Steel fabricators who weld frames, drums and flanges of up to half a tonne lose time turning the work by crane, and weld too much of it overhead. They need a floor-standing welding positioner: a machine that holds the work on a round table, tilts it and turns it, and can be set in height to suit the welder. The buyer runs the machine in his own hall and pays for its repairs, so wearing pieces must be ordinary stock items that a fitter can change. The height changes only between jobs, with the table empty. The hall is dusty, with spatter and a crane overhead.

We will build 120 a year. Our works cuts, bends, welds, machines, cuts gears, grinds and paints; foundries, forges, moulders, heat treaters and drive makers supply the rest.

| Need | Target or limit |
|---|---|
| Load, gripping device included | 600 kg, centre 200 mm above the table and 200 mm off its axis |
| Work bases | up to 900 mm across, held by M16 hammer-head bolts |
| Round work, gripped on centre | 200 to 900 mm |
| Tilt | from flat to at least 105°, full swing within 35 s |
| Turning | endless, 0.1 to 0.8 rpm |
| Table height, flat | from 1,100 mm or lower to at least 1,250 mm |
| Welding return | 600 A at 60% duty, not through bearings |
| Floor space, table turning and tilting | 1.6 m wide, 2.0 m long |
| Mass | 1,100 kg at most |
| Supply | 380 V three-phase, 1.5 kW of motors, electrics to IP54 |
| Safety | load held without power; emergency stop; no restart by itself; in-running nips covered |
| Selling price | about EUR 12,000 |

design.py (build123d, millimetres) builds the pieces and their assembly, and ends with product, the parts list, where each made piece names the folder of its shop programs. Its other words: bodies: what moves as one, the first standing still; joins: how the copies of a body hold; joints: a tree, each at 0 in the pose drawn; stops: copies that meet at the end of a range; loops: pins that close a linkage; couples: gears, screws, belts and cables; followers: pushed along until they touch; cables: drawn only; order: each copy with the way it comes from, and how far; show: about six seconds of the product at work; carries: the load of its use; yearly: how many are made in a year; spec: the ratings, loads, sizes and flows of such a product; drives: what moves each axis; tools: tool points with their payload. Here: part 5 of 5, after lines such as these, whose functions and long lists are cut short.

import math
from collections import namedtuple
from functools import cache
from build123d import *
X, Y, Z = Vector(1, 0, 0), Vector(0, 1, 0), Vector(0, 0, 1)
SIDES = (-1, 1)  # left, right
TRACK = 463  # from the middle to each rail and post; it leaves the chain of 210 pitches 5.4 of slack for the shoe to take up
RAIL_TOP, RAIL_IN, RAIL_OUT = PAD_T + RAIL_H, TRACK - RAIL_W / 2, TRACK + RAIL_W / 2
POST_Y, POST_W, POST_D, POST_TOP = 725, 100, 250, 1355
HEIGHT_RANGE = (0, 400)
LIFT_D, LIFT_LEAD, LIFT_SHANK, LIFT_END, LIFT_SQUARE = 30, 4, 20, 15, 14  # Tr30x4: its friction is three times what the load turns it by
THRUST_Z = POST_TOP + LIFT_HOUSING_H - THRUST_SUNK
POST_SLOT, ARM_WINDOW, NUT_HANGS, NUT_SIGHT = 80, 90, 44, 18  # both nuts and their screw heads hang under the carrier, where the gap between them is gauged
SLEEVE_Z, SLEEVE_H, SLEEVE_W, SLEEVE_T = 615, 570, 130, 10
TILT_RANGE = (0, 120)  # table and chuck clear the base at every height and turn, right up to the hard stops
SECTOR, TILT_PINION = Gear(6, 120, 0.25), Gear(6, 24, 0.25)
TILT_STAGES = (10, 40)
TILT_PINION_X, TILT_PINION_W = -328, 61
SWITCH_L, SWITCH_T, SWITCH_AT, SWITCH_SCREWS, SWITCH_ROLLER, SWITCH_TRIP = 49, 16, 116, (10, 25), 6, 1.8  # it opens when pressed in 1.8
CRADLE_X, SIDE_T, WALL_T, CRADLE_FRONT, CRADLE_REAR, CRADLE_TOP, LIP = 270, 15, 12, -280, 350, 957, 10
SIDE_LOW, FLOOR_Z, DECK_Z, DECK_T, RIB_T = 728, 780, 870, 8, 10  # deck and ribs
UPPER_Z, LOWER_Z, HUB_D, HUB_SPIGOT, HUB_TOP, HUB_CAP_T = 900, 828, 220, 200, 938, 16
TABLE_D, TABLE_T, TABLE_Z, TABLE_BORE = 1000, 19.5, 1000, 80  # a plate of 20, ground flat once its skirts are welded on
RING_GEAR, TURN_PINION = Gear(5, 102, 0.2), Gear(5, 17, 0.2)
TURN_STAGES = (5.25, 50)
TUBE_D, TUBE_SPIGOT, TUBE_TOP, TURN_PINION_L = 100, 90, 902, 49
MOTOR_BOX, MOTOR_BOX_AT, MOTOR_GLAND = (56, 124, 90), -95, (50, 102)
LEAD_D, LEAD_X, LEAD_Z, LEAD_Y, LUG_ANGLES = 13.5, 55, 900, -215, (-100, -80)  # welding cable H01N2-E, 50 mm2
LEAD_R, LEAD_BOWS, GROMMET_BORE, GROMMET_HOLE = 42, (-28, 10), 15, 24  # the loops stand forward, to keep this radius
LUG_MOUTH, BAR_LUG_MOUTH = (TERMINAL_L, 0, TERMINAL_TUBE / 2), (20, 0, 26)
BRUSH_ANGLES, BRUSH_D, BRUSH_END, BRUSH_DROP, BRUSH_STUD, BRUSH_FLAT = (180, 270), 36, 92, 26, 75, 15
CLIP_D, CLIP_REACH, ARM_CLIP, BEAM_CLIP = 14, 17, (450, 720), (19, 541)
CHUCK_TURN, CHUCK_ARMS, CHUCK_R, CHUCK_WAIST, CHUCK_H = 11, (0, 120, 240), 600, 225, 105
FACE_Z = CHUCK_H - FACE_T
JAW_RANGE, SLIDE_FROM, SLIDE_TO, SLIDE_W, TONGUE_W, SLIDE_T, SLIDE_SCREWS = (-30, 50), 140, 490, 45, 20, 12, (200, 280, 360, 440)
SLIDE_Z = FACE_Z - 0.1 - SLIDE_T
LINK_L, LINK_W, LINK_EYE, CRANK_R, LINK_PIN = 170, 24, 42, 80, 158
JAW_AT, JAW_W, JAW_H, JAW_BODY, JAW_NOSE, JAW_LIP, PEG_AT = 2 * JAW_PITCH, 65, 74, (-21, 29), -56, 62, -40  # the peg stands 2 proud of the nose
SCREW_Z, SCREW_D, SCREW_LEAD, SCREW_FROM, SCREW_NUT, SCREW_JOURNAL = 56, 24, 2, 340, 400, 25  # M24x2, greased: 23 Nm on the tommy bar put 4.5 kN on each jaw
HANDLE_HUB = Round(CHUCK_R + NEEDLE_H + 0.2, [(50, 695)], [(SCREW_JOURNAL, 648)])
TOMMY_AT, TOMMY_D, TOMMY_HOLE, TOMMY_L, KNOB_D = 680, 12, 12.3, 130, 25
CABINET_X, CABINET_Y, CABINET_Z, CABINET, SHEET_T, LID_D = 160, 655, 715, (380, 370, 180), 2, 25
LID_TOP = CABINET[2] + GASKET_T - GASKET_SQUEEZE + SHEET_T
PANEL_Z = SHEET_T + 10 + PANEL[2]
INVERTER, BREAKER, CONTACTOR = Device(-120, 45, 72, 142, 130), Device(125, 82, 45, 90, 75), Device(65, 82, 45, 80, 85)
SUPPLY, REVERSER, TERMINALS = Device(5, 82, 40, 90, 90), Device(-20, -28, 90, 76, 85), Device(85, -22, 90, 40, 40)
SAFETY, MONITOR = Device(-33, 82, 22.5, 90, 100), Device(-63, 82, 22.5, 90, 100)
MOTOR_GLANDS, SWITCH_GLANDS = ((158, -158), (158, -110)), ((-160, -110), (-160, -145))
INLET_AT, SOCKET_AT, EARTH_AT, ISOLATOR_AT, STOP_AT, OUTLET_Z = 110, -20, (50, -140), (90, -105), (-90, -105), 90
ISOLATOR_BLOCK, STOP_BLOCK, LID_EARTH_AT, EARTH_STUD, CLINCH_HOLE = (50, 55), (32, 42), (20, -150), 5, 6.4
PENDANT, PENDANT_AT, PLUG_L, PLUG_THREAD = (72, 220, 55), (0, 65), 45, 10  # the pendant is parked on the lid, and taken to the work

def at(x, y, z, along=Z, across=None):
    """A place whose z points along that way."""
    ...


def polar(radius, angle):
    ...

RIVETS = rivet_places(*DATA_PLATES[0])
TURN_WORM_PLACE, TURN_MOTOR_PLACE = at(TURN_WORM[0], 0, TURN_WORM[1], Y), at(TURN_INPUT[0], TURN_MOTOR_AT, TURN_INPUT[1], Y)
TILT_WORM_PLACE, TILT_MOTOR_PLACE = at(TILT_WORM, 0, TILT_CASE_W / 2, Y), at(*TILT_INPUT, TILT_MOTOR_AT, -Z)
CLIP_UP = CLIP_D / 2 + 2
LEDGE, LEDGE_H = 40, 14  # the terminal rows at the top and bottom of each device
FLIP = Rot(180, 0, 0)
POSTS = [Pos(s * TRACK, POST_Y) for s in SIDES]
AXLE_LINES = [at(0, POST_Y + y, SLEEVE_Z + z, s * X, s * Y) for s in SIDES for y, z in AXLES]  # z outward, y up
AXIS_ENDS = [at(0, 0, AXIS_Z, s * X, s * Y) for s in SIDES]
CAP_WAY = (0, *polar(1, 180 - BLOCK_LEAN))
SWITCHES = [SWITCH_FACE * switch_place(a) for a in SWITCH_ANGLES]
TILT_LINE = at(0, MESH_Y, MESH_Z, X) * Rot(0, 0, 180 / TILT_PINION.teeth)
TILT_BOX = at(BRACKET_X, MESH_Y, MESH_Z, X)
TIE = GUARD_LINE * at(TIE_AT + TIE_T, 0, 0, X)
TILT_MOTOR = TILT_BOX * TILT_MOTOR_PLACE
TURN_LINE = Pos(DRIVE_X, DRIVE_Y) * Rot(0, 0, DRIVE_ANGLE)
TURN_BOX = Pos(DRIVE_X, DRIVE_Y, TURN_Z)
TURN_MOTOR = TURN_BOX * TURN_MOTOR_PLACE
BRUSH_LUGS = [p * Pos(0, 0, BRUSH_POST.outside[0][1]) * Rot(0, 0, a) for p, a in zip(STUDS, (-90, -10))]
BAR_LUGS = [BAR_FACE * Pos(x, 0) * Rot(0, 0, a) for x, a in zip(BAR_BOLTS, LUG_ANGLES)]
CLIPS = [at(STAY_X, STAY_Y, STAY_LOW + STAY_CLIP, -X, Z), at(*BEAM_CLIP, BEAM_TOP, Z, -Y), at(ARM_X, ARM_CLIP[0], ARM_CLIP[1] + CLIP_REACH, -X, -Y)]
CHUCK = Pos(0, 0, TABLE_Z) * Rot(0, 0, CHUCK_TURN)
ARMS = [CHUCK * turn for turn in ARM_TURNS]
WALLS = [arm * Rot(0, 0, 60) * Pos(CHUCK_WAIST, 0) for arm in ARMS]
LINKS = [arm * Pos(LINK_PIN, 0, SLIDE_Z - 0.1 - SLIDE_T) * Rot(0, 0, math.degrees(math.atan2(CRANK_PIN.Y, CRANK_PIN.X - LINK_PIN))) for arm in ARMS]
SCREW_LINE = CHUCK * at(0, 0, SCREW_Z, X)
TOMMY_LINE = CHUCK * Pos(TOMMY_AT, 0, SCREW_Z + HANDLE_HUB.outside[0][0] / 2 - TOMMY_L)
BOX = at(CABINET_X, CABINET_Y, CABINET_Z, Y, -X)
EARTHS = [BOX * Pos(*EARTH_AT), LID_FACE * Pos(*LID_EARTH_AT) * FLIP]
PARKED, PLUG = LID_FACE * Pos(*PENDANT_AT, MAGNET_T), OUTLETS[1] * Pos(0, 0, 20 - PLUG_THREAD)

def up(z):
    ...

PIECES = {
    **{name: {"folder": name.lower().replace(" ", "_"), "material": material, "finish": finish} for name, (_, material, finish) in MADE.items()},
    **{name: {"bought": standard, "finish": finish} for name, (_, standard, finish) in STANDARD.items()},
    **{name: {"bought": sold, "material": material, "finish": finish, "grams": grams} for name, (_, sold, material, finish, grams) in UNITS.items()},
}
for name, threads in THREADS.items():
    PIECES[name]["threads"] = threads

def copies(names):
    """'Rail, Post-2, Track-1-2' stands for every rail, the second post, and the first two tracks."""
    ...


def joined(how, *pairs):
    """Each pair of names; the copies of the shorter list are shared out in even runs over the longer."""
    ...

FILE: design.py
def spot(place, *point):
    return [round(v, 3) for v in (place * Pos(*point)).position]


def way_of(place, *way):
    return [round(v, 6) for v in (place * Pos(*way)).position - place.position]


def hinge(name, on, moves, place, **more):
    return {"name": name, "type": "hinge", "on": on, "moves": moves, "at": spot(place, 0, 0, 0), "axis": way_of(place, 0, 0, 1), **more}


def slide(name, on, moves, place, travel, **more):
    return {**hinge(name, on, moves, place, range=list(travel), **more), "type": "slide"}


def put(names, way=Z, travel=60):
    return {"put": [names] if names.startswith("@") else copies(names), "from": list(way), "travel": travel}


def put_by(names, *moves):
    return {"put": [names] if names.startswith("@") else copies(names), "path": [list(move) for move in moves]}


def mirrored(name, count, travel, way=X):
    """The left half of the copies from the left, the right half from the right."""
    return [put(f"{name}-1-{count // 2}", -way, travel), put(f"{name}-{count // 2 + 1}-{count}", way, travel)]


def group(name, *steps):
    return {"group": name, "steps": list(steps)}


def cable(d, *points, finish="black rubber"):
    return {"d": d, "finish": finish, "through": [[body, list(point), list(Vector(*way).normalized())] for body, point, way in points]}


def on(body, place, point, way):
    return body, spot(place, *point), way_of(place, *way)


def boxed(*point, way):
    return on("carriage", BOX, point, way)


def terminal(device, x, row, way):
    """A wire leaves (Z) or enters (-Z) a device's upper (1) or lower (-1) row of terminals."""
    return boxed(device.x + x, device.y + row * (device.h - LEDGE_H) / 2, PANEL_Z + LEDGE, way=way)


def through_gland(where, long):
    return [boxed(*where, -long, way=Z), boxed(*where, 12, way=Z)]


def wire(d, *points):
    return cable(d, *points, finish="grey plastic")


def lead_loop(mouth, x, bow):
    """Points of a welding lead from its lug's mouth forward, round at LEAD_R and back toward its grommet at this x; it bows sideways."""
    start = Vector(mouth)
    across = Vector(x, start.Y, LEAD_Z) - start
    flare = math.acos(across.length / (4 * LEAD_R) + 0.5)
    centre = start + across / 2 - Y * 2 * LEAD_R * math.sin(flare)
    turns = [f * (math.pi / 2 + flare) for f in (-1, -2 / 3, -1 / 3, 0, 1 / 3, 2 / 3, 1)]
    on_loop = lambda t: centre + (across.normalized() * math.sin(t) - Y * math.cos(t)) * LEAD_R + X * bow * math.cos(t / 2) ** 2
    return [("cradle", [round(v, 1) for v in on_loop(t)], tuple(on_loop(t + 0.01) - on_loop(t - 0.01))) for t in turns]


LEFT_RIGHT, THREE = ("left", "right"), (1, 2, 3)
ARM_WAYS = [Vector(way_of(arm, 1, 0, 0)) for arm in ARMS]
ACROSS_ARMS = [Vector(way_of(arm, 0, 1, 0)) for arm in ARMS]
WALL_WAYS = [Vector(way_of(wall, 1, 0, 0)) for wall in WALLS]
TIE_WAY = Vector(way_of(TIE, 0, 0, 1))
BRUSH_WAYS = [Vector(polar(1, a)) for a in BRUSH_ANGLES]
TILT_RATIO, TURN_RATIO = SECTOR.teeth / TILT_PINION.teeth, RING_GEAR.teeth / TURN_PINION.teeth
MOTOR_RPM = 1400
LIFT_TURNS, CHUCK_TURNS = [360 * h / LIFT_LEAD for h in HEIGHT_RANGE], [360 * s / SCREW_LEAD for s in JAW_RANGE]
OVER_STOP = ([((345, 290, 880), (0.2, 1, -0.5))], [((326, 200, 812), (0.2, 1, 0.7)), ((340, 285, 858), (0.2, 1, -0.1))])  # the switches' cables pass over the stop bar
INLET_END, SOCKET_END = [(x, 12 - CABINET[1] / 2, OUTLET_Z) for x in (INLET_AT, SOCKET_AT)]
ISOLATOR_BACK, STOP_BACK = LID_TOP - SHEET_T - ISOLATOR_BLOCK[1], LID_TOP - SHEET_T - STOP_BLOCK[1]

BODIES = {
    "base": copies("Rail"),

    "carriage": copies("Left arm, Right arm, Arm flange, Sleeve plate, Shroud, Beam, Axle boss, Saddle, Gearbox bracket, Stand, Switch pad, Stop bar, Keeper, "
                       "Keeper screw, Axle, Axle screw, Roller spacer, Nut carrier, Lift nut, Carrier screw, Bearing cap, Bearing cap screw, Trunnion bearing outer, "
                       "Bracket tie, Upper guard, Lower guard, Guard screw, Lift nut screw, Safety nut, Nut spacer, Nut washer, Nut plate, Switch washer, Safety relay, Motor monitor, Lid gasket, "
                       "Pendant, Pendant magnet, Pendant plug, "
                       "Limit switch, Switch screw, Tilt housing, Tilt housing screw, Tilt bearing outer, Tilt gearbox, Tilt motor, Tilt brake, Tilt cowl, "
                       "Tilt gearbox screw, Cable clip-2-3, Clip screw-2-3, Cabinet, Cabinet rim, Lid, Lid screw, Panel spacer, Panel, Panel screw, Inverter, Breaker, "
                       "Main contactor, Control supply, Reversing contactor, Terminal strip, Device screw, Motor gland, Motor gland nut, Switch gland, "
                       "Switch gland nut, Mains inlet, Inlet nut, Pendant socket, Socket nut, Earth stud, Earth washer, Earth terminal, Earth nut, "
                       "Lid nut, Isolator handle, Isolator, Stop button, Stop contacts"),
    "cradle": copies("Left side, Right side, Front wall, Rear wall, Cradle floor, Deck, Rib, Hub, Drive tube, Sector, Sector screw, Sector dowel, Trunnion, "
                     "Trunnion screw, Grease nipple, Limit cam, Cam screw, Stop pin, Upper cup, Lower cup, Upper cap, Lower cap, Upper seal, Lower seal, "
                     "Upper cap screw, Lower cap screw, Turn bearing outer, Turn gearbox, Turn motor, Turn brake, Turn cowl, Turn gearbox screw, Brush holder, Brush, "
                     "Brush spring, Holder washer, Holder screw, Brush post, Cable lug, Brush bolt, Insulator, Insulator screw, Bus bar, Bar screw, Return washer, Bar bolt, "
                     "Insulator washer, Grommet, Cable stay, Cable clip-1, Clip screw-1, Front gear cover, Rear gear cover, Gear cover screw, "
                     "Trunnion bearing inner, Trunnion circlip, Bar lug, Return bolt, Return spring washer, Return nut"),
    "table": copies("Table, Skirt, Gear skirt, Table screw, Spindle, Spindle nut, Contact sleeve, Upper cone, Lower cone, Ring gear, Ring spacer, Ring screw, Plate wall, Plate rivet, "
                    "Chuck bolt, Chuck floor, Chuck wall, Screw tip, Chuck tip, Pillar, Chuck pilot, Type plate, Load plate, Chuck face, Face screw, Tip screw, "
                    "Screw bush, Needle washer, Centre pivot, Centre screw, Sleeve circlip"),
    **{f"{hand} screw": copies(f"Lift screw-{k}, Thrust shaft washer-{k}, Lift lock nut-{2 * k - 1}-{2 * k}, Sprocket-{k}, Sprocket key-{k}, Sprocket set screw-{k}")
       for k, hand in enumerate(LEFT_RIGHT, 1)},
    **{f"thrust cage {k}": copies(f"Thrust balls-{k}") for k in (1, 2)},
    **{f"roller {k}": copies(f"Roller-{k}, Roller bush-{k}") for k in range(1, 5)},
    "tilt pinion": copies("Tilt shaft, Tilt key, Tilt pinion, Tilt worm wheel, Tilt bearing inner, End washer-1, End screw-1"),
    "tilt worm": copies("Tilt worm"), "tilt rotor": copies("Tilt rotor"),
    "turn pinion": copies("Turn shaft, Turn key, Turn pinion, Turn worm wheel, Turn bearing inner, Pinion circlip, End washer-2, End screw-2"),
    "turn worm": copies("Turn worm"), "turn rotor": copies("Turn rotor"),
    **{f"plunger {k}": copies(f"Switch plunger-{k}") for k in (1, 2)},
    **{f"jaw {k}": copies(f"Jaw slide-{k}, Jaw bar-{k}, Slide screw-{max(1, 4 * k - 5)}-{4 * k - 2}, Jaw-{k}, Jaw peg-{k}, Jaw pin-{k}, Jaw pin nut-{k}, Pivot-{k}, Pivot screw-{k}"
                          + (", Chuck nut, Nut yoke, Yoke dowel, Yoke screw" if k == 1 else "")) for k in THREE},
    **{f"link {k}": copies(f"Link-{k}") for k in THREE},
    "spider": copies("Spider, Pivot-4-6, Pivot screw-4-6"),
    "chuck screw": copies("Chuck screw, Handle hub, Hub pin, Needle cage"),
    "tommy bar": copies("Tommy bar, Knob"),
}

JOINS = [
    *joined("weld", ("Foot pad", "Rail"), ("Nose plate", "Rail"), ("Rail end", "Rail"), ("Cross member", "Rail"), ("Cross plate", "Rail"), ("Chain duct", "Rail"),
            ("Lifting lug", "Rail"), ("Earth tab", "Cross member"), ("Cover frame", "Rail"), ("Post foot", "Rail"), ("Post", "Post foot"), ("Track", "Post"),
            ("Post head", "Post"), ("Lifting eye", "Post cap"), ("Chain bed", "Chain duct"),
            ("Beam", "Left arm, Right arm"), ("Arm flange", "Left arm, Right arm"), ("Shroud", "Left arm, Right arm"), ("Shroud", "Sleeve plate"),
            ("Axle boss", "Sleeve plate"), ("Saddle", "Left arm, Right arm"), ("Gearbox bracket, Stand", "Beam"), ("Switch pad, Stop bar", "Right arm"),
            ("Bracket tie", "Left arm, Gearbox bracket"), ("Stop pin", "Right side"), ("Cable stay", "Cradle floor"), ("Cabinet rim", "Cabinet"),
            ("Left side, Right side, Front wall, Rear wall, Hub, Drive tube, Rib", "Cradle floor"), ("Front wall, Rear wall, Deck", "Left side"),
            ("Front wall, Rear wall, Deck", "Right side"), ("Front wall, Rear wall, Hub, Drive tube", "Deck"), ("Rib", "Hub"), ("Skirt, Gear skirt", "Table"),
            ("Chuck wall, Plate wall, Screw tip, Chuck tip, Pillar", "Chuck floor"),
            ("Chuck wall, Plate wall", "Screw tip, Chuck tip"), ("Chuck wall, Plate wall", "Chuck tip, Screw tip")),
    *joined("press", ("Lift housing", "Post cap"), ("Lift bush-1, Lift bush-3", "Foot bearing"), ("Lift bush-2, Lift bush-4", "Lift housing"),
            ("Roller bush", "Roller"), ("Trunnion bearing inner", "Trunnion"), ("Tilt bearing inner", "Tilt shaft"),
            ("Turn bearing inner", "Turn shaft"), ("Upper cup, Lower cup", "Hub"), ("Upper cone, Lower cone", "Spindle"),
            ("Upper seal", "Upper cap"), ("Lower seal", "Lower cap"), ("Contact sleeve", "Spindle"), ("Sector dowel", "Left side"),
            ("Chuck pilot", "Chuck floor"), ("Screw bush", "Screw tip"), ("Hub pin", "Chuck screw"), ("Yoke dowel", "Nut yoke"), ("Plate rivet", "Plate wall")),
    *joined("press", ("Lid nut, Earth stud-1", "Cabinet"), ("Earth stud-2", "Lid")),  # clinched into the bare sheet, and masked for painting
    *joined("press", ("Thrust shaft washer", "Lift screw")),  # a j6 push fit, which the load holds against the lock nuts
    *joined("snap", ("Pinion circlip", "Turn shaft"), ("Sleeve circlip", "Spindle"), ("Trunnion circlip", "Trunnion")),
    *joined("rests", ("Thrust housing washer", "Lift housing"), ("Safety nut", "Nut washer")),
    *joined("magnet", ("Pendant magnet", "Lid")),
    *joined("glue", ("Load plate", "Plate wall"), ("Lid gasket", "Lid")),
    *joined("glue", ("End screw", "Tilt shaft, Turn shaft"), ("Spindle nut", "Spindle"), ("Sprocket set screw", "Sprocket"), ("Axle screw", "Axle boss"),
            ("Pivot screw-1-3", "Jaw slide"), ("Pivot screw-4-6", "Spider"), ("Centre screw", "Chuck face")),  # medium thread locker
]

JOINTS = [
    hinge("left screw", "base", "left screw", POSTS[0] * up(THRUST_Z) * FLIP, range=LIFT_TURNS, holds_by=["Lift screw-1", "Lift nut-1"]),
    hinge("right screw", "base", "right screw", POSTS[1] * up(THRUST_Z) * FLIP),
    *[hinge(f"thrust cage {k}", "base", f"thrust cage {k}", post * up(THRUST_Z)) for k, post in enumerate(POSTS, 1)],
    slide("height", "base", "carriage", Pos(0, POST_Y, SLEEVE_Z), HEIGHT_RANGE),
    *[hinge(f"roller {k}", "carriage", f"roller {k}", line * up(TRACK)) for k, line in enumerate(AXLE_LINES, 1)],
    hinge("tilt", "carriage", "cradle", AXIS_ENDS[1], range=list(TILT_RANGE)),
    hinge("tilt pinion", "carriage", "tilt pinion", TILT_LINE * up(TILT_PINION_X)),
    hinge("tilt worm", "carriage", "tilt worm", TILT_BOX * TILT_WORM_PLACE),
    hinge("tilt rotor", "carriage", "tilt rotor", TILT_MOTOR),
    *[slide(f"plunger {k}", "carriage", f"plunger {k}", switch * at(0, 0, -SWITCH_T / 2, X), travel)
      for k, switch, travel in zip((1, 2), SWITCHES, ((-SWITCH_TRIP, 0), (0, SWITCH_TRIP)))],
    hinge("rotation", "cradle", "table", up(UPPER_Z)),
    hinge("turn pinion", "cradle", "turn pinion", TURN_LINE * up(TUBE_TOP)),
    hinge("turn worm", "cradle", "turn worm", TURN_BOX * TURN_WORM_PLACE),
    hinge("turn rotor", "cradle", "turn rotor", TURN_MOTOR),
    hinge("chuck screw", "table", "chuck screw", SCREW_LINE * up(CHUCK_R) * FLIP, range=CHUCK_TURNS, holds_by=["Chuck screw-1", "Chuck nut-1"]),
    slide("tommy bar", "chuck screw", "tommy bar", TOMMY_LINE * up(TOMMY_L), (0, TOMMY_L - HANDLE_HUB.outside[0][0]), holds_by="hand"),
    *[slide(f"jaw {k}", "table", f"jaw {k}", arm * at(JAW_AT, 0, FACE_Z, X), JAW_RANGE) for k, arm in zip(THREE, ARMS)],
    hinge("spider", "table", "spider", CHUCK * up(SLIDE_Z)),
    *[hinge(f"link {k}", f"jaw {k}", f"link {k}", link) for k, link in zip(THREE, LINKS)],
]

COUPLES = [
    *[{"follows": "height", "drive": "left screw", "ratio": LIFT_LEAD / 360, "between": [f"{nut} nut-1", "Lift screw-1"]} for nut in ("Safety", "Lift")],
    {"follows": "right screw", "drive": "left screw", "between": ["Sprocket-2", "Sprocket-1"], "belt": "Chain-1", "ratio": 1},
    *[{"follows": "height", "drive": "right screw", "ratio": LIFT_LEAD / 360, "between": [f"{nut} nut-2", "Lift screw-2"]} for nut in ("Safety", "Lift")],
    *[{"follows": f"roller {k}", "drive": "height", "between": [f"Roller-{k}", f"Track-{k}"], "friction": True} for k in range(1, 5)],
    {"follows": "tilt pinion", "drive": "tilt", "ratio": -TILT_RATIO, "between": ["Tilt pinion-1", "Sector-1"]},
    {"follows": "tilt worm", "drive": "tilt pinion", "ratio": TILT_STAGES[1], "between": ["Tilt worm-1", "Tilt worm wheel-1"], "unit": True},
    {"follows": "tilt rotor", "drive": "tilt worm", "ratio": TILT_STAGES[0], "between": ["Tilt rotor-1", "Tilt worm-1"], "unit": True},
    {"follows": "turn pinion", "drive": "rotation", "ratio": -TURN_RATIO, "between": ["Turn pinion-1", "Ring gear-1"]},
    {"follows": "turn worm", "drive": "turn pinion", "ratio": TURN_STAGES[1], "between": ["Turn worm-1", "Turn worm wheel-1"], "unit": True},
    {"follows": "turn rotor", "drive": "turn worm", "ratio": -TURN_STAGES[0], "between": ["Turn rotor-1", "Turn worm-1"], "unit": True},
    {"follows": "jaw 1", "drive": "chuck screw", "ratio": SCREW_LEAD / 360, "between": ["Chuck nut-1", "Chuck screw-1"]},
]

ORDER = [
    # Base
    put("Foot pad"), put("Rail"), put("Nose plate", -Y), put("Rail end", Y), put("Earth tab"),
    group("duct", put("Chain duct"), put("Chain bed", X, 2 * RAIL_IN)), put("@duct", Z, 220), put("Cross member, Cross plate", Z, 220),
    *mirrored("Lifting lug", 2, 60), *mirrored("Cover frame", 2, 60), put("Post foot"), put("Post"), put("Track-1, Track-3", -Y), put("Track-2, Track-4", Y),
    put("Post head"), put_by("Chain shoe", -Z * 10, X * 140), put("Shoe washer", Z, 10), put("Shoe screw", Z, 30),
    *[step for k, out in ((1, -X), (2, X)) for step in (
        group(f"foot {k}", put(f"Foot bearing-{k}"), put(f"Lift bush-{2 * k - 1}", Z, 20)), put_by(f"@foot {k}", -Z * 65, out * 100),
        put(f"Foot screw-{2 * k - 1}-{2 * k}", out, 40))],
    # Carriage
    *[group(f"roller {k}", put(f"Roller-{k}"), put(f"Roller bush-{k}", X)) for k in range(1, 5)],
    group("carriage", put("Beam"), put("Left arm", -X), put("Right arm", X), put("Arm flange", -Z), put("Saddle", CAP_WAY),
          *mirrored("Shroud", 4, 60), *mirrored("Sleeve plate", 2, 60), *mirrored("Axle boss", 4, 60), put("Gearbox bracket, Stand"), put("Switch pad, Stop bar", -X),
          put("Bracket tie", Z, 150),
          put("Keeper-1, Keeper-3", Z, 80), put("Keeper-2, Keeper-4", -Z, 80), put("Keeper screw-1-2, Keeper screw-5-6", -Y), put("Keeper screw-3-4, Keeper screw-7-8", Y),
          put("Roller spacer-1-2, Roller spacer-5-6", -Z, 130), put("Roller spacer-3-4, Roller spacer-7-8", Z, 130),
          *[put(f"@roller {k}", way, 130) for k, way in zip(range(1, 5), (-Z, Z, -Z, Z))], *mirrored("Axle", 4, 210), put("Axle screw", Z, 30)),
    put("@carriage", Z, 1100),
    # Height setting
    *[step for k, out in ((1, -X), (2, X)) for step in (
        group(f"carrier {k}", put(f"Nut carrier-{k}"), put(f"Lift nut-{k}", -Z, 70), put(f"Safety nut-{k}", -Z, 40), put(f"Nut spacer-{6 * k - 5}-{6 * k}", -Z, 30),
              put(f"Nut washer-{6 * k - 5}-{6 * k}", -Z, 10), put(f"Lift nut screw-{6 * k - 5}-{6 * k}", -Z, 60)),
        put_by(f"@carrier {k}", Z * (NUT_HANGS + 2), -out * 130), put(f"Carrier screw-{4 * k - 3}-{4 * k}", -out, 40),
        group(f"screw {k}", put(f"Lift screw-{k}"), put(f"Sprocket key-{k}", out, 10)), put(f"@screw {k}", Z, POST_TOP),
        group(f"post cap {k}", put(f"Post cap-{k}"), put(f"Lifting eye-{k}"), put(f"Lift housing-{k}"), put(f"Lift bush-{2 * k}")), put(f"@post cap {k}", Z, 100),
        put(f"Thrust housing washer-{k}, Thrust balls-{k}, Thrust shaft washer-{k}"), put(f"Lift lock nut-{2 * k - 1}"), put(f"Lift lock nut-{2 * k}"),
        put_by(f"Sprocket-{k}", -Z * 27, out * 100), put(f"Sprocket set screw-{k}", out, 60))],
    put("Post cap screw", Z, 30), {"put": ["Chain-1"], "in_place": "threaded"}, *mirrored("Sprocket cover", 2, 30), *mirrored("Cover screw", 8, 30),
    # Tilt drive
    group("tilt housing", put("Tilt housing"), put("Tilt bearing outer, Tilt bearing inner", X, 30)), put("@tilt housing", X, 40), put("Tilt housing screw", -X, 40),
    put("Tilt pinion", Z, 200), group("tilt shaft", put("Tilt shaft"), put("Tilt key", way_of(TILT_LINE, 1, 0, 0), 15)), put("@tilt shaft", X, 150),
    put("Tilt gearbox, Tilt worm wheel, Tilt worm, Tilt motor, Tilt rotor, Tilt brake, Tilt cowl", X, 135), put("Tilt gearbox screw", X, 145),
    put("End washer-1", X, 20), put("End screw-1", X, 30),
    put_by("Lower guard", TIE_WAY.cross(X) * 130, -Y * 500), put_by("Upper guard", X.cross(TIE_WAY) * 100, Z * 200), put_by("Guard screw", TIE_WAY * 85, Z * 300),
    put("Cable clip-2", Z, 30), put("Clip screw-2", Z, 20), put("Cable clip-3", -X, 30), put("Clip screw-3", -X, 20),
    # Cradle
    group("upper cap", put("Upper cap"), put("Upper seal", Z, 20)), group("lower cap", put("Lower cap"), put("Lower seal", Z, 20)),
    group("turn shaft", put("Turn shaft"), put("Turn bearing outer, Turn bearing inner", Z, 80), put("Turn key", way_of(TURN_LINE, 1, 0, 0), 15)),
    *[group(f"brush {k}", put(f"Brush holder-{k}"), put(f"Brush spring-{k}", -way, 85), put(f"Brush-{k}", -way, 50)) for k, way in enumerate(BRUSH_WAYS, 1)],
    group("bus bar", put("Bus bar"), put("Return bolt", Y, 40), *[put(f"Return {name}", -Y, 30) for name in ("washer", "spring washer", "nut")]),
    group("cradle", put("Cradle floor"), put("Hub, Drive tube"), put("Rib", Z, 160), put("Left side", -X), put("Right side", X), put("Front wall", -Y), put("Rear wall", Y),
          put("Deck", Z, 100), put("Stop pin", X, 20), put("Cable stay", -Z, 20),
          put("Upper cup, Upper cone", Z, 45), put("@upper cap", Z, 20), put("Upper cap screw", Z, 25), put("Spindle", Z, 245),
          put("Lower cup, Lower cone", -Z, 120), put("Spindle nut", -Z, 90), put("@lower cap", -Z, 75), put("Lower cap screw", -Z, 25), put("Contact sleeve", -Z, 60),
          put("Sleeve circlip", -Z, 10), put("@turn shaft", Z, 260), put("Turn pinion", Z, 60), put("Pinion circlip", Z, 10),
          put("Turn gearbox, Turn worm wheel, Turn worm, Turn motor, Turn rotor, Turn brake, Turn cowl", -Z, 130), put("Turn gearbox screw", -Z, 135), put("End washer-2", -Z, 20),
          put("End screw-2", -Z, 30), *[put(f"@brush {k}", -Z, 60) for k in (1, 2)], put("Holder washer", -Z, 10), put("Holder screw", -Z, 65),
          put("Brush post", -Z, 20), put("Cable lug", -Z, 20), put("Brush bolt", -Z, 35),
          put("Grommet-1, Grommet-3", -Y, 20), put("Grommet-2, Grommet-4", -Z, 20), put("Insulator", -Y), put("Insulator washer", -Y, 15),
          put("Insulator screw", -Y, 30), put("@bus bar", -Y),
          put("Bar screw", -Y, 25), put("Bar lug", -Y, 20), put("Bar bolt", -Y, 35), put_by("Cable clip-1", -X * 2, -Z * 50), put("Clip screw-1", -X, 15),
          put("Sector", -X, 20), put("Sector dowel", -X, 60), put("Sector screw", -X, 60), *mirrored("Trunnion", 2, 20),
          *mirrored("Trunnion screw", 12, 40), put("Limit cam", X, 100), put("Cam screw", X, 40),
          *[put(f"Trunnion bearing outer-{k}, Trunnion bearing inner-{k}", out, 55) for k, out in ((1, -X), (2, X))],
          *mirrored("Trunnion circlip", 2, 20), *mirrored("Grease nipple", 2, 10)),
    put("@cradle", CAP_WAY, 500), put("Bearing cap", CAP_WAY, 80), put("Bearing cap screw", CAP_WAY, 60),
    *[put_by(f"Limit switch-{k}, Switch plunger-{k}", Y * 20, Z * 200) for k in (2, 1)], *[put_by(f"Nut plate-{k}", -X * 2, Z * 200) for k in (2, 1)],
    put("Switch washer", X, 80), put("Switch screw", X, 100),
    # Table and chuck
    group("table", put("Table"), put("Skirt, Gear skirt", -Z, 25), put("Ring spacer", -Z, 25), put("Ring gear", -Z, 20), put("Ring screw", -Z, 85)),
    put("@table", Z, 90), put("Table screw", Z, 40), put("Front gear cover", -Y, 500), put("Rear gear cover", Y, 500), *mirrored("Gear cover screw", 4, 20, Y),
    group("chuck screw", put("Chuck screw"), put("Chuck nut", -ARM_WAYS[0], 90), put("Needle washer-1, Needle cage-1", ARM_WAYS[0], 75)),
    group("chuck body", put("Chuck floor"), put("Screw tip, Chuck tip, Pillar"), put("Chuck wall, Plate wall", Z, 100), put("Chuck pilot", -Z, 20),
          put("Screw bush", ARM_WAYS[0], 25),
          put("Type plate, Load plate", WALL_WAYS[2], 10), *[put(f"Plate rivet-{k}", way_of(WALLS[2] * p, 0, 0, 1), 10) for k, p in enumerate(RIVETS, 1)],
          put_by("@chuck screw", -ARM_WAYS[0] * 70, Z * 70), put("Needle washer-2, Needle cage-2", ARM_WAYS[0], 50), put("Handle hub", ARM_WAYS[0], 50),
          put("Hub pin", ACROSS_ARMS[0], 55), put("Tommy bar", Z, 145), put("Knob-1", Z, 15), put("Knob-2", -Z, 15)),
    put("@chuck body", Z, 30), put("Chuck bolt", Z, 130),
    group("yoke", put("Nut yoke"), put("Yoke dowel", Z, 15)),
    group("chuck face", put("Chuck face"), put("Jaw slide, Spider", -Z, 30), put("Jaw bar"), put("Slide screw", -Z, 45), put("@yoke", -Z, 20), put("Yoke screw", -Z, 85),
          put("Link", -Z, 20), put("Pivot, Centre pivot", -Z, 20), put("Pivot screw, Centre screw", -Z, 35), put("Jaw"), put("Jaw peg", Z, 20),
          *[put(f"Jaw pin-{k}", -way, 80) for k, way in zip(THREE, ACROSS_ARMS)],
          *[put(f"Jaw pin nut-{k}", way, 15) for k, way in zip(THREE, ACROSS_ARMS)]),
    put("@chuck face", Z, 60), put("Face screw, Tip screw", Z, 30),
    # Controls
    group("panel", put("Panel"), put("Inverter, Breaker, Main contactor, Control supply, Reversing contactor, Terminal strip, Safety relay, Motor monitor", Y, 20),
          put("Device screw", Y, 15)),
    group("lid", put("Lid"), put("Lid gasket", -Y, 30), put("Isolator handle, Stop button", Y, 20), put("Isolator, Stop contacts", -Y, 20), put("Earth stud-2", Y, 15),
          *[put(f"Earth {name}-2", -Y, 15) for name in ("washer", "terminal", "nut")]),
    group("cabinet", put("Cabinet"), put("Cabinet rim", Y, 10), put("Motor gland, Switch gland", -Y, 15), put_by("Motor gland nut, Switch gland nut", Y * 15, Z * 20, Y * 200),
          put("Mains inlet, Pendant socket", -Z, 15), put("Inlet nut, Socket nut", Z, 15), put_by("Lid nut-1-2", Z * 20, Y * 30), put_by("Lid nut-3-4", -Z * 20, Y * 30),
          put("Earth stud-1", -Y, 15), *[put(f"Earth {name}-1", Y, 15) for name in ("washer", "terminal", "nut")]),
    put("@cabinet", Y, 100), put("Panel spacer", Y, 200), put("@panel", Y, 200), put("Panel screw", Y, 200), put("@lid", Y, 70),
    put("Lid screw-1-2", -Z, 15), put("Lid screw-3-4", Z, 15), group("pendant", put("Pendant"), put("Pendant magnet", -Y, 15)), put("@pendant", Y, 30), put("Pendant plug", -Z, 15),
]

# Supply rails
#   380 V, three phases and earth, 4 A running and 12 A starting: mains inlet, isolator, 6.3 A breaker, main contactor, in 2.5 mm2.
#   24 V, 2.5 A: control supply, fed after the breaker, for the contactor coils, the safety relay, the pendant, the stop buttons, the limit switches and the rotation brake.
#   Welding return, 600 A at 60% duty: table, spindle, contact sleeve, two brushes, two leads of 50 mm2, bus bar, and the welder's lead on
#   its M12 bolt. From the brushes on it is insulated from the cradle, so that no current seeks a way through the bearings.
#   Earth: mains inlet, cabinet stud, lid stud, and the strip's earth terminals; from there the panel, the inverter and both motor cables,
#   and by them the carriage and the cradle. The base takes a lead of its own on its earth tab.
# Drivers and inputs
#   Rotation motor, 1.9 A: inverter, by the screened loop of 4 x 1.5 mm2, which also holds a screened pair of 1 mm2 for the brake.
#   Rotation brake, 1 A at 24 V: safety relay's output and inverter's brake relay in series, so that a stop or a loss of mains closes it.
#   Tilt motor, 1.9 A, and its brake, 0.15 A: motor monitor, then reversing contactor with overload relay and rectifier, by a cable of 7 x 1.5 mm2.
#   Motor monitor: drops the main contactor on a wrong phase order, which would defeat the limit switches, and at the power that gives 4000 Nm of tilt.
#   It takes its supply and its three voltages from the breaker, ahead of that contactor; only the tilt motor's current reaches it from behind.
#   A trip on power stays latched until the isolator is opened.
#   Limit switches: each opens one coil of the reversing contactor, by a cable of 2 x 0.75 mm2.
#   Stop buttons, one on the pendant and one on the cabinet: in series on both channels of the safety relay, which opens the main contactor's coil;
#   that cuts both motors and lets both brakes close. After a stop, a pulled plug or a loss of mains, only the pendant's reset button closes it again.
#   Pendant: by its coiled lead, plug and socket, through the terminal strip to the safety relay and to the inverter's and the contactors' inputs.
#   The four wires to the lid lie in loops, so that it comes far enough off the cabinet to reach their terminals.
CABLES = [
    cable(CLIP_D, terminal(INVERTER, 12, -1, Z), boxed(-60, -75, 112, way=(1, -0.3, 0.1)), boxed(70, -62, 105, way=(1, -0.1, -0.1)), boxed(150, -122, 92, way=(0.4, -1, -0.6)),
          *[boxed(*MOTOR_GLANDS[0], z, way=-Z) for z in (12, -25)], on("carriage", CLIPS[1], (0, -CLIP_REACH, CLIP_UP), X),
          ("carriage", (-75, 420, 510), (-1, -1, -0.45)), ("carriage", (-130, 260, 385), (0, -1, -1)), ("carriage", (-95, 110, 275), (0.6, -1, -0.7)),
          ("carriage", (62, -20, 212), (1, -0.55, 0.15)), ("cradle", (185, -115, 355), (0.35, -0.3, 1)), on("cradle", CLIPS[0], (0, -CLIP_REACH, CLIP_UP), X),
          ("cradle", (216, -138, 705), (0, 0.4, 1)), ("cradle", (222, -85, 748), (0.3, 1, 0)), ("cradle", (252, -30, 685), (0.2, 0.3, -1)),
          ("cradle", (238, -10, 605), (-0.7, 0.1, -0.7)), on("cradle", TURN_MOTOR, (*MOTOR_GLAND, MOTOR_BOX_AT), -X)),
    cable(CLIP_D, on("carriage", TILT_MOTOR, (-MOTOR_GLAND[0], MOTOR_GLAND[1], MOTOR_BOX_AT), -X), ("carriage", (15, 415, 645), (0.2, 0.1, -1)), ("carriage", (2, 510, 600), Y),
          *through_gland(MOTOR_GLANDS[1], 25), boxed(65, -112, 82, way=(-1, 0.6, 0.2)), terminal(REVERSER, 30, -1, -Z)),
    *[cable(6, on("carriage", switch, (SWITCH_L, 0, -SWITCH_T / 2), X), *[("carriage", p, way) for p, way in over], on("carriage", CLIPS[2], (0, aside - CLIP_REACH, CLIP_UP), -X),
            *through_gland(gland, 12), boxed(-120, gland[1] + 20, 70, way=(1, 0.4, 0.3)), terminal(REVERSER, x, -1, -Z))
      for switch, over, aside, gland, x in zip(SWITCHES, OVER_STOP, (3.2, -3.2), SWITCH_GLANDS, (-35, -20))],
    *[cable(LEAD_D, on("cradle", bar_lug, BAR_LUG_MOUTH, Z), *lead_loop(spot(bar_lug, *BAR_LUG_MOUTH), s * LEAD_X, bow),
            *[("cradle", (s * LEAD_X, CRADLE_FRONT + y, LEAD_Z), Y) for y in (-2, WALL_T + 2)],
            *[("cradle", (s * LEAD_X, LEAD_Y, z), -Z) for z in (DECK_Z - 20, FLOOR_Z - 2)], on("cradle", brush_lug, LUG_MOUTH, -X))
      for s, bow, bar_lug, brush_lug in zip(SIDES, LEAD_BOWS, BAR_LUGS, BRUSH_LUGS)],
    cable(9, on("carriage", PARKED, (0, -PENDANT[1] / 2 - 22, PENDANT[2] / 2), -Y), boxed(-5, -290, LID_TOP + 30, way=-Y), boxed(-12, -345, 150, way=-Z),
          on("carriage", PLUG, (0, 0, PLUG_L), -Z)),
    wire(7, boxed(*INLET_END, way=Y), boxed(110, -150, 25, way=(-0.5, -1, -1)), boxed(45, -160, 65, way=(0.5, 0.5, 1)), boxed(90, -130, 100, way=(1, 1, 0.5)),
         boxed(ISOLATOR_AT[0] + 12, ISOLATOR_AT[1] - 8, ISOLATOR_BACK, way=Z)),
    wire(7, boxed(ISOLATOR_AT[0] + 12, ISOLATOR_AT[1] + 14, ISOLATOR_BACK, way=-Z), boxed(130, -70, 60, way=(1, 1, -0.5)), boxed(150, 25, 125, way=(0, 0.5, 1)),
         boxed(155, 110, 135, way=(-0.5, 1, -1)), terminal(BREAKER, 10, 1, -Z)),
    wire(7, terminal(BREAKER, 10, -1, Z), boxed(105, 35, 90, way=-X), terminal(CONTACTOR, 10, -1, -Z)),
    wire(7, terminal(CONTACTOR, 10, 1, Z), boxed(-10, 135, 115, way=-X), terminal(INVERTER, 15, 1, -Z)),
    wire(7, terminal(CONTACTOR, -10, 1, Z), boxed(0, 125, 90, way=-X), terminal(MONITOR, 0, 1, -Z)),
    wire(7, terminal(MONITOR, -4, -1, Z), boxed(-56, 24, 75, way=(0.5, -1, 0)), terminal(REVERSER, -25, 1, -Z)),
    wire(4, terminal(BREAKER, -10, -1, Z), boxed(60, 26, 105, way=-X), terminal(SUPPLY, 10, -1, -Z)),
    wire(4, terminal(BREAKER, 0, -1, Z), boxed(15, 80, 160, way=(-1, 1, 1)), terminal(MONITOR, -7, 1, -Z)),
    wire(4, terminal(SUPPLY, -10, -1, Z), boxed(25, 20, 85, way=(1, -0.8, 0)), terminal(TERMINALS, -35, 1, -Z)),
    wire(4, terminal(TERMINALS, -15, 1, Z), boxed(20, 22, 115, way=-X), terminal(SAFETY, 6, -1, -Z)),
    wire(3, terminal(SAFETY, -6, -1, Z), boxed(-48, 44, 55, way=-X), terminal(MONITOR, 6, -1, -Z)),
    wire(3, terminal(MONITOR, 7, 1, Z), boxed(-40, 110, 130, way=(0.5, -0.5, 0.3)), boxed(35, 55, 130, way=(1, -0.4, -0.3)), terminal(CONTACTOR, -10, -1, -Z)),
    wire(4, terminal(TERMINALS, 5, 1, Z), boxed(45, 4, 90, way=-X), terminal(REVERSER, 25, 1, -Z)),
    wire(4, terminal(TERMINALS, 25, 1, Z), boxed(0, -15, 125, way=-X), terminal(INVERTER, 28, -1, -Z)),
    wire(4, terminal(TERMINALS, -35, -1, Z), boxed(-105, -25, 155, way=-X), boxed(-145, -60, 115, way=(0.5, -1, -1)), boxed(*STOP_AT, STOP_BACK, way=Z)),
    wire(7, boxed(*SOCKET_END, way=Y), boxed(30, -105, 105, way=(0.7, 1, 0)), terminal(TERMINALS, -15, -1, -Z)),
    cable(3.5, boxed(INLET_END[0] - 8, *INLET_END[1:], way=Y), on("carriage", EARTHS[0], (6, 0, SHEET_T + 2), -X), finish="green plastic"),
    cable(3.5, on("carriage", EARTHS[0], (-6, 0, SHEET_T + 2), -X), boxed(-105, -150, 70, way=(-0.5, 1, 0)), boxed(-65, -110, 25, way=(1, -0.5, 0)),
          on("carriage", EARTHS[1], (-6, 0, SHEET_T + 2), X), finish="green plastic"),
    cable(3.5, on("carriage", EARTHS[0], (0, 6, SHEET_T + 2), Y), boxed(80, -80, 80, way=(0.5, 1, 0.3)), terminal(TERMINALS, 20, -1, -Z), finish="green plastic"),
    cable(3.5, terminal(TERMINALS, 35, -1, Z), boxed(10, -60, 135, way=-X), boxed(-110, -45, 110, way=(-1, 0.5, -0.3)), terminal(INVERTER, -22, -1, -Z), finish="green plastic"),
]

product = {
    "name": "Welding positioner",
    "yearly": 120,
    "pieces": PIECES,
    "bodies": BODIES,
    "joins": JOINS,
    "joints": JOINTS,
    "stops": [
        *[{"joint": "height", "at": end, "between": ["Nut carrier-1", "Post-1"]} for end in HEIGHT_RANGE],
        *[{"joint": "jaw 1", "at": end, "between": ["Jaw slide-1", "Chuck face-1"]} for end in JAW_RANGE],
        *[{"joint": "tommy bar", "at": end, "between": [f"Knob-{k}", "Handle hub-1"]} for k, end in ((1, 0), (2, TOMMY_L - HANDLE_HUB.outside[0][0]))],
    ],
    "loops": [{"between": [f"link {k}", "spider"], "at": spot(link, LINK_L, 0, 0), "axis": [0, 0, 1]} for k, link in zip(THREE, LINKS)],
    "couples": COUPLES,
    "followers": [{"joint": f"plunger {k}", "between": [f"Switch plunger-{k}", "Limit cam-1"], "toward": -1} for k in (1, 2)],
    "drives": [
        {"joint": "tilt", "by": ["Tilt motor-1", "Tilt rotor-1"], "rated": 2500, "peak": 4000, "speed": 6 * MOTOR_RPM / math.prod(TILT_STAGES) / TILT_RATIO, "brake": True},
        {"joint": "rotation", "by": ["Turn motor-1", "Turn rotor-1"], "rated": 1200, "peak": 2000, "speed": round(6 * MOTOR_RPM / math.prod(TURN_STAGES) / TURN_RATIO, 2), "brake": True},
    ],
    "tools": [{"on": "Table-1", "at": [0, 0, TABLE_Z + 200], "payload_kg": 600}],
    "cables": CABLES,
    "order": ORDER,
    "show": [
        {"move": {"chuck screw": 0.9 * CHUCK_TURNS[1]}, "seconds": 1},
        {"move": {"left screw": 0.8 * LIFT_TURNS[1]}, "seconds": 1.2},
        {"move": {"tilt": 45, "rotation": 90}, "seconds": 1.2},
        {"move": {"tilt": 90, "rotation": 360}, "seconds": 2, "steady": True},
        {"move": {"tilt": 0, "left screw": 0, "chuck screw": 0}, "seconds": 1.4},
    ],
    "carries": [{"on": ["Chuck face-1"], "newtons": 4900}],  # the payload less the chuck
    "spec": {"grams": 960000, "volts": 380, "watts": 1500, "ip": 54},
}
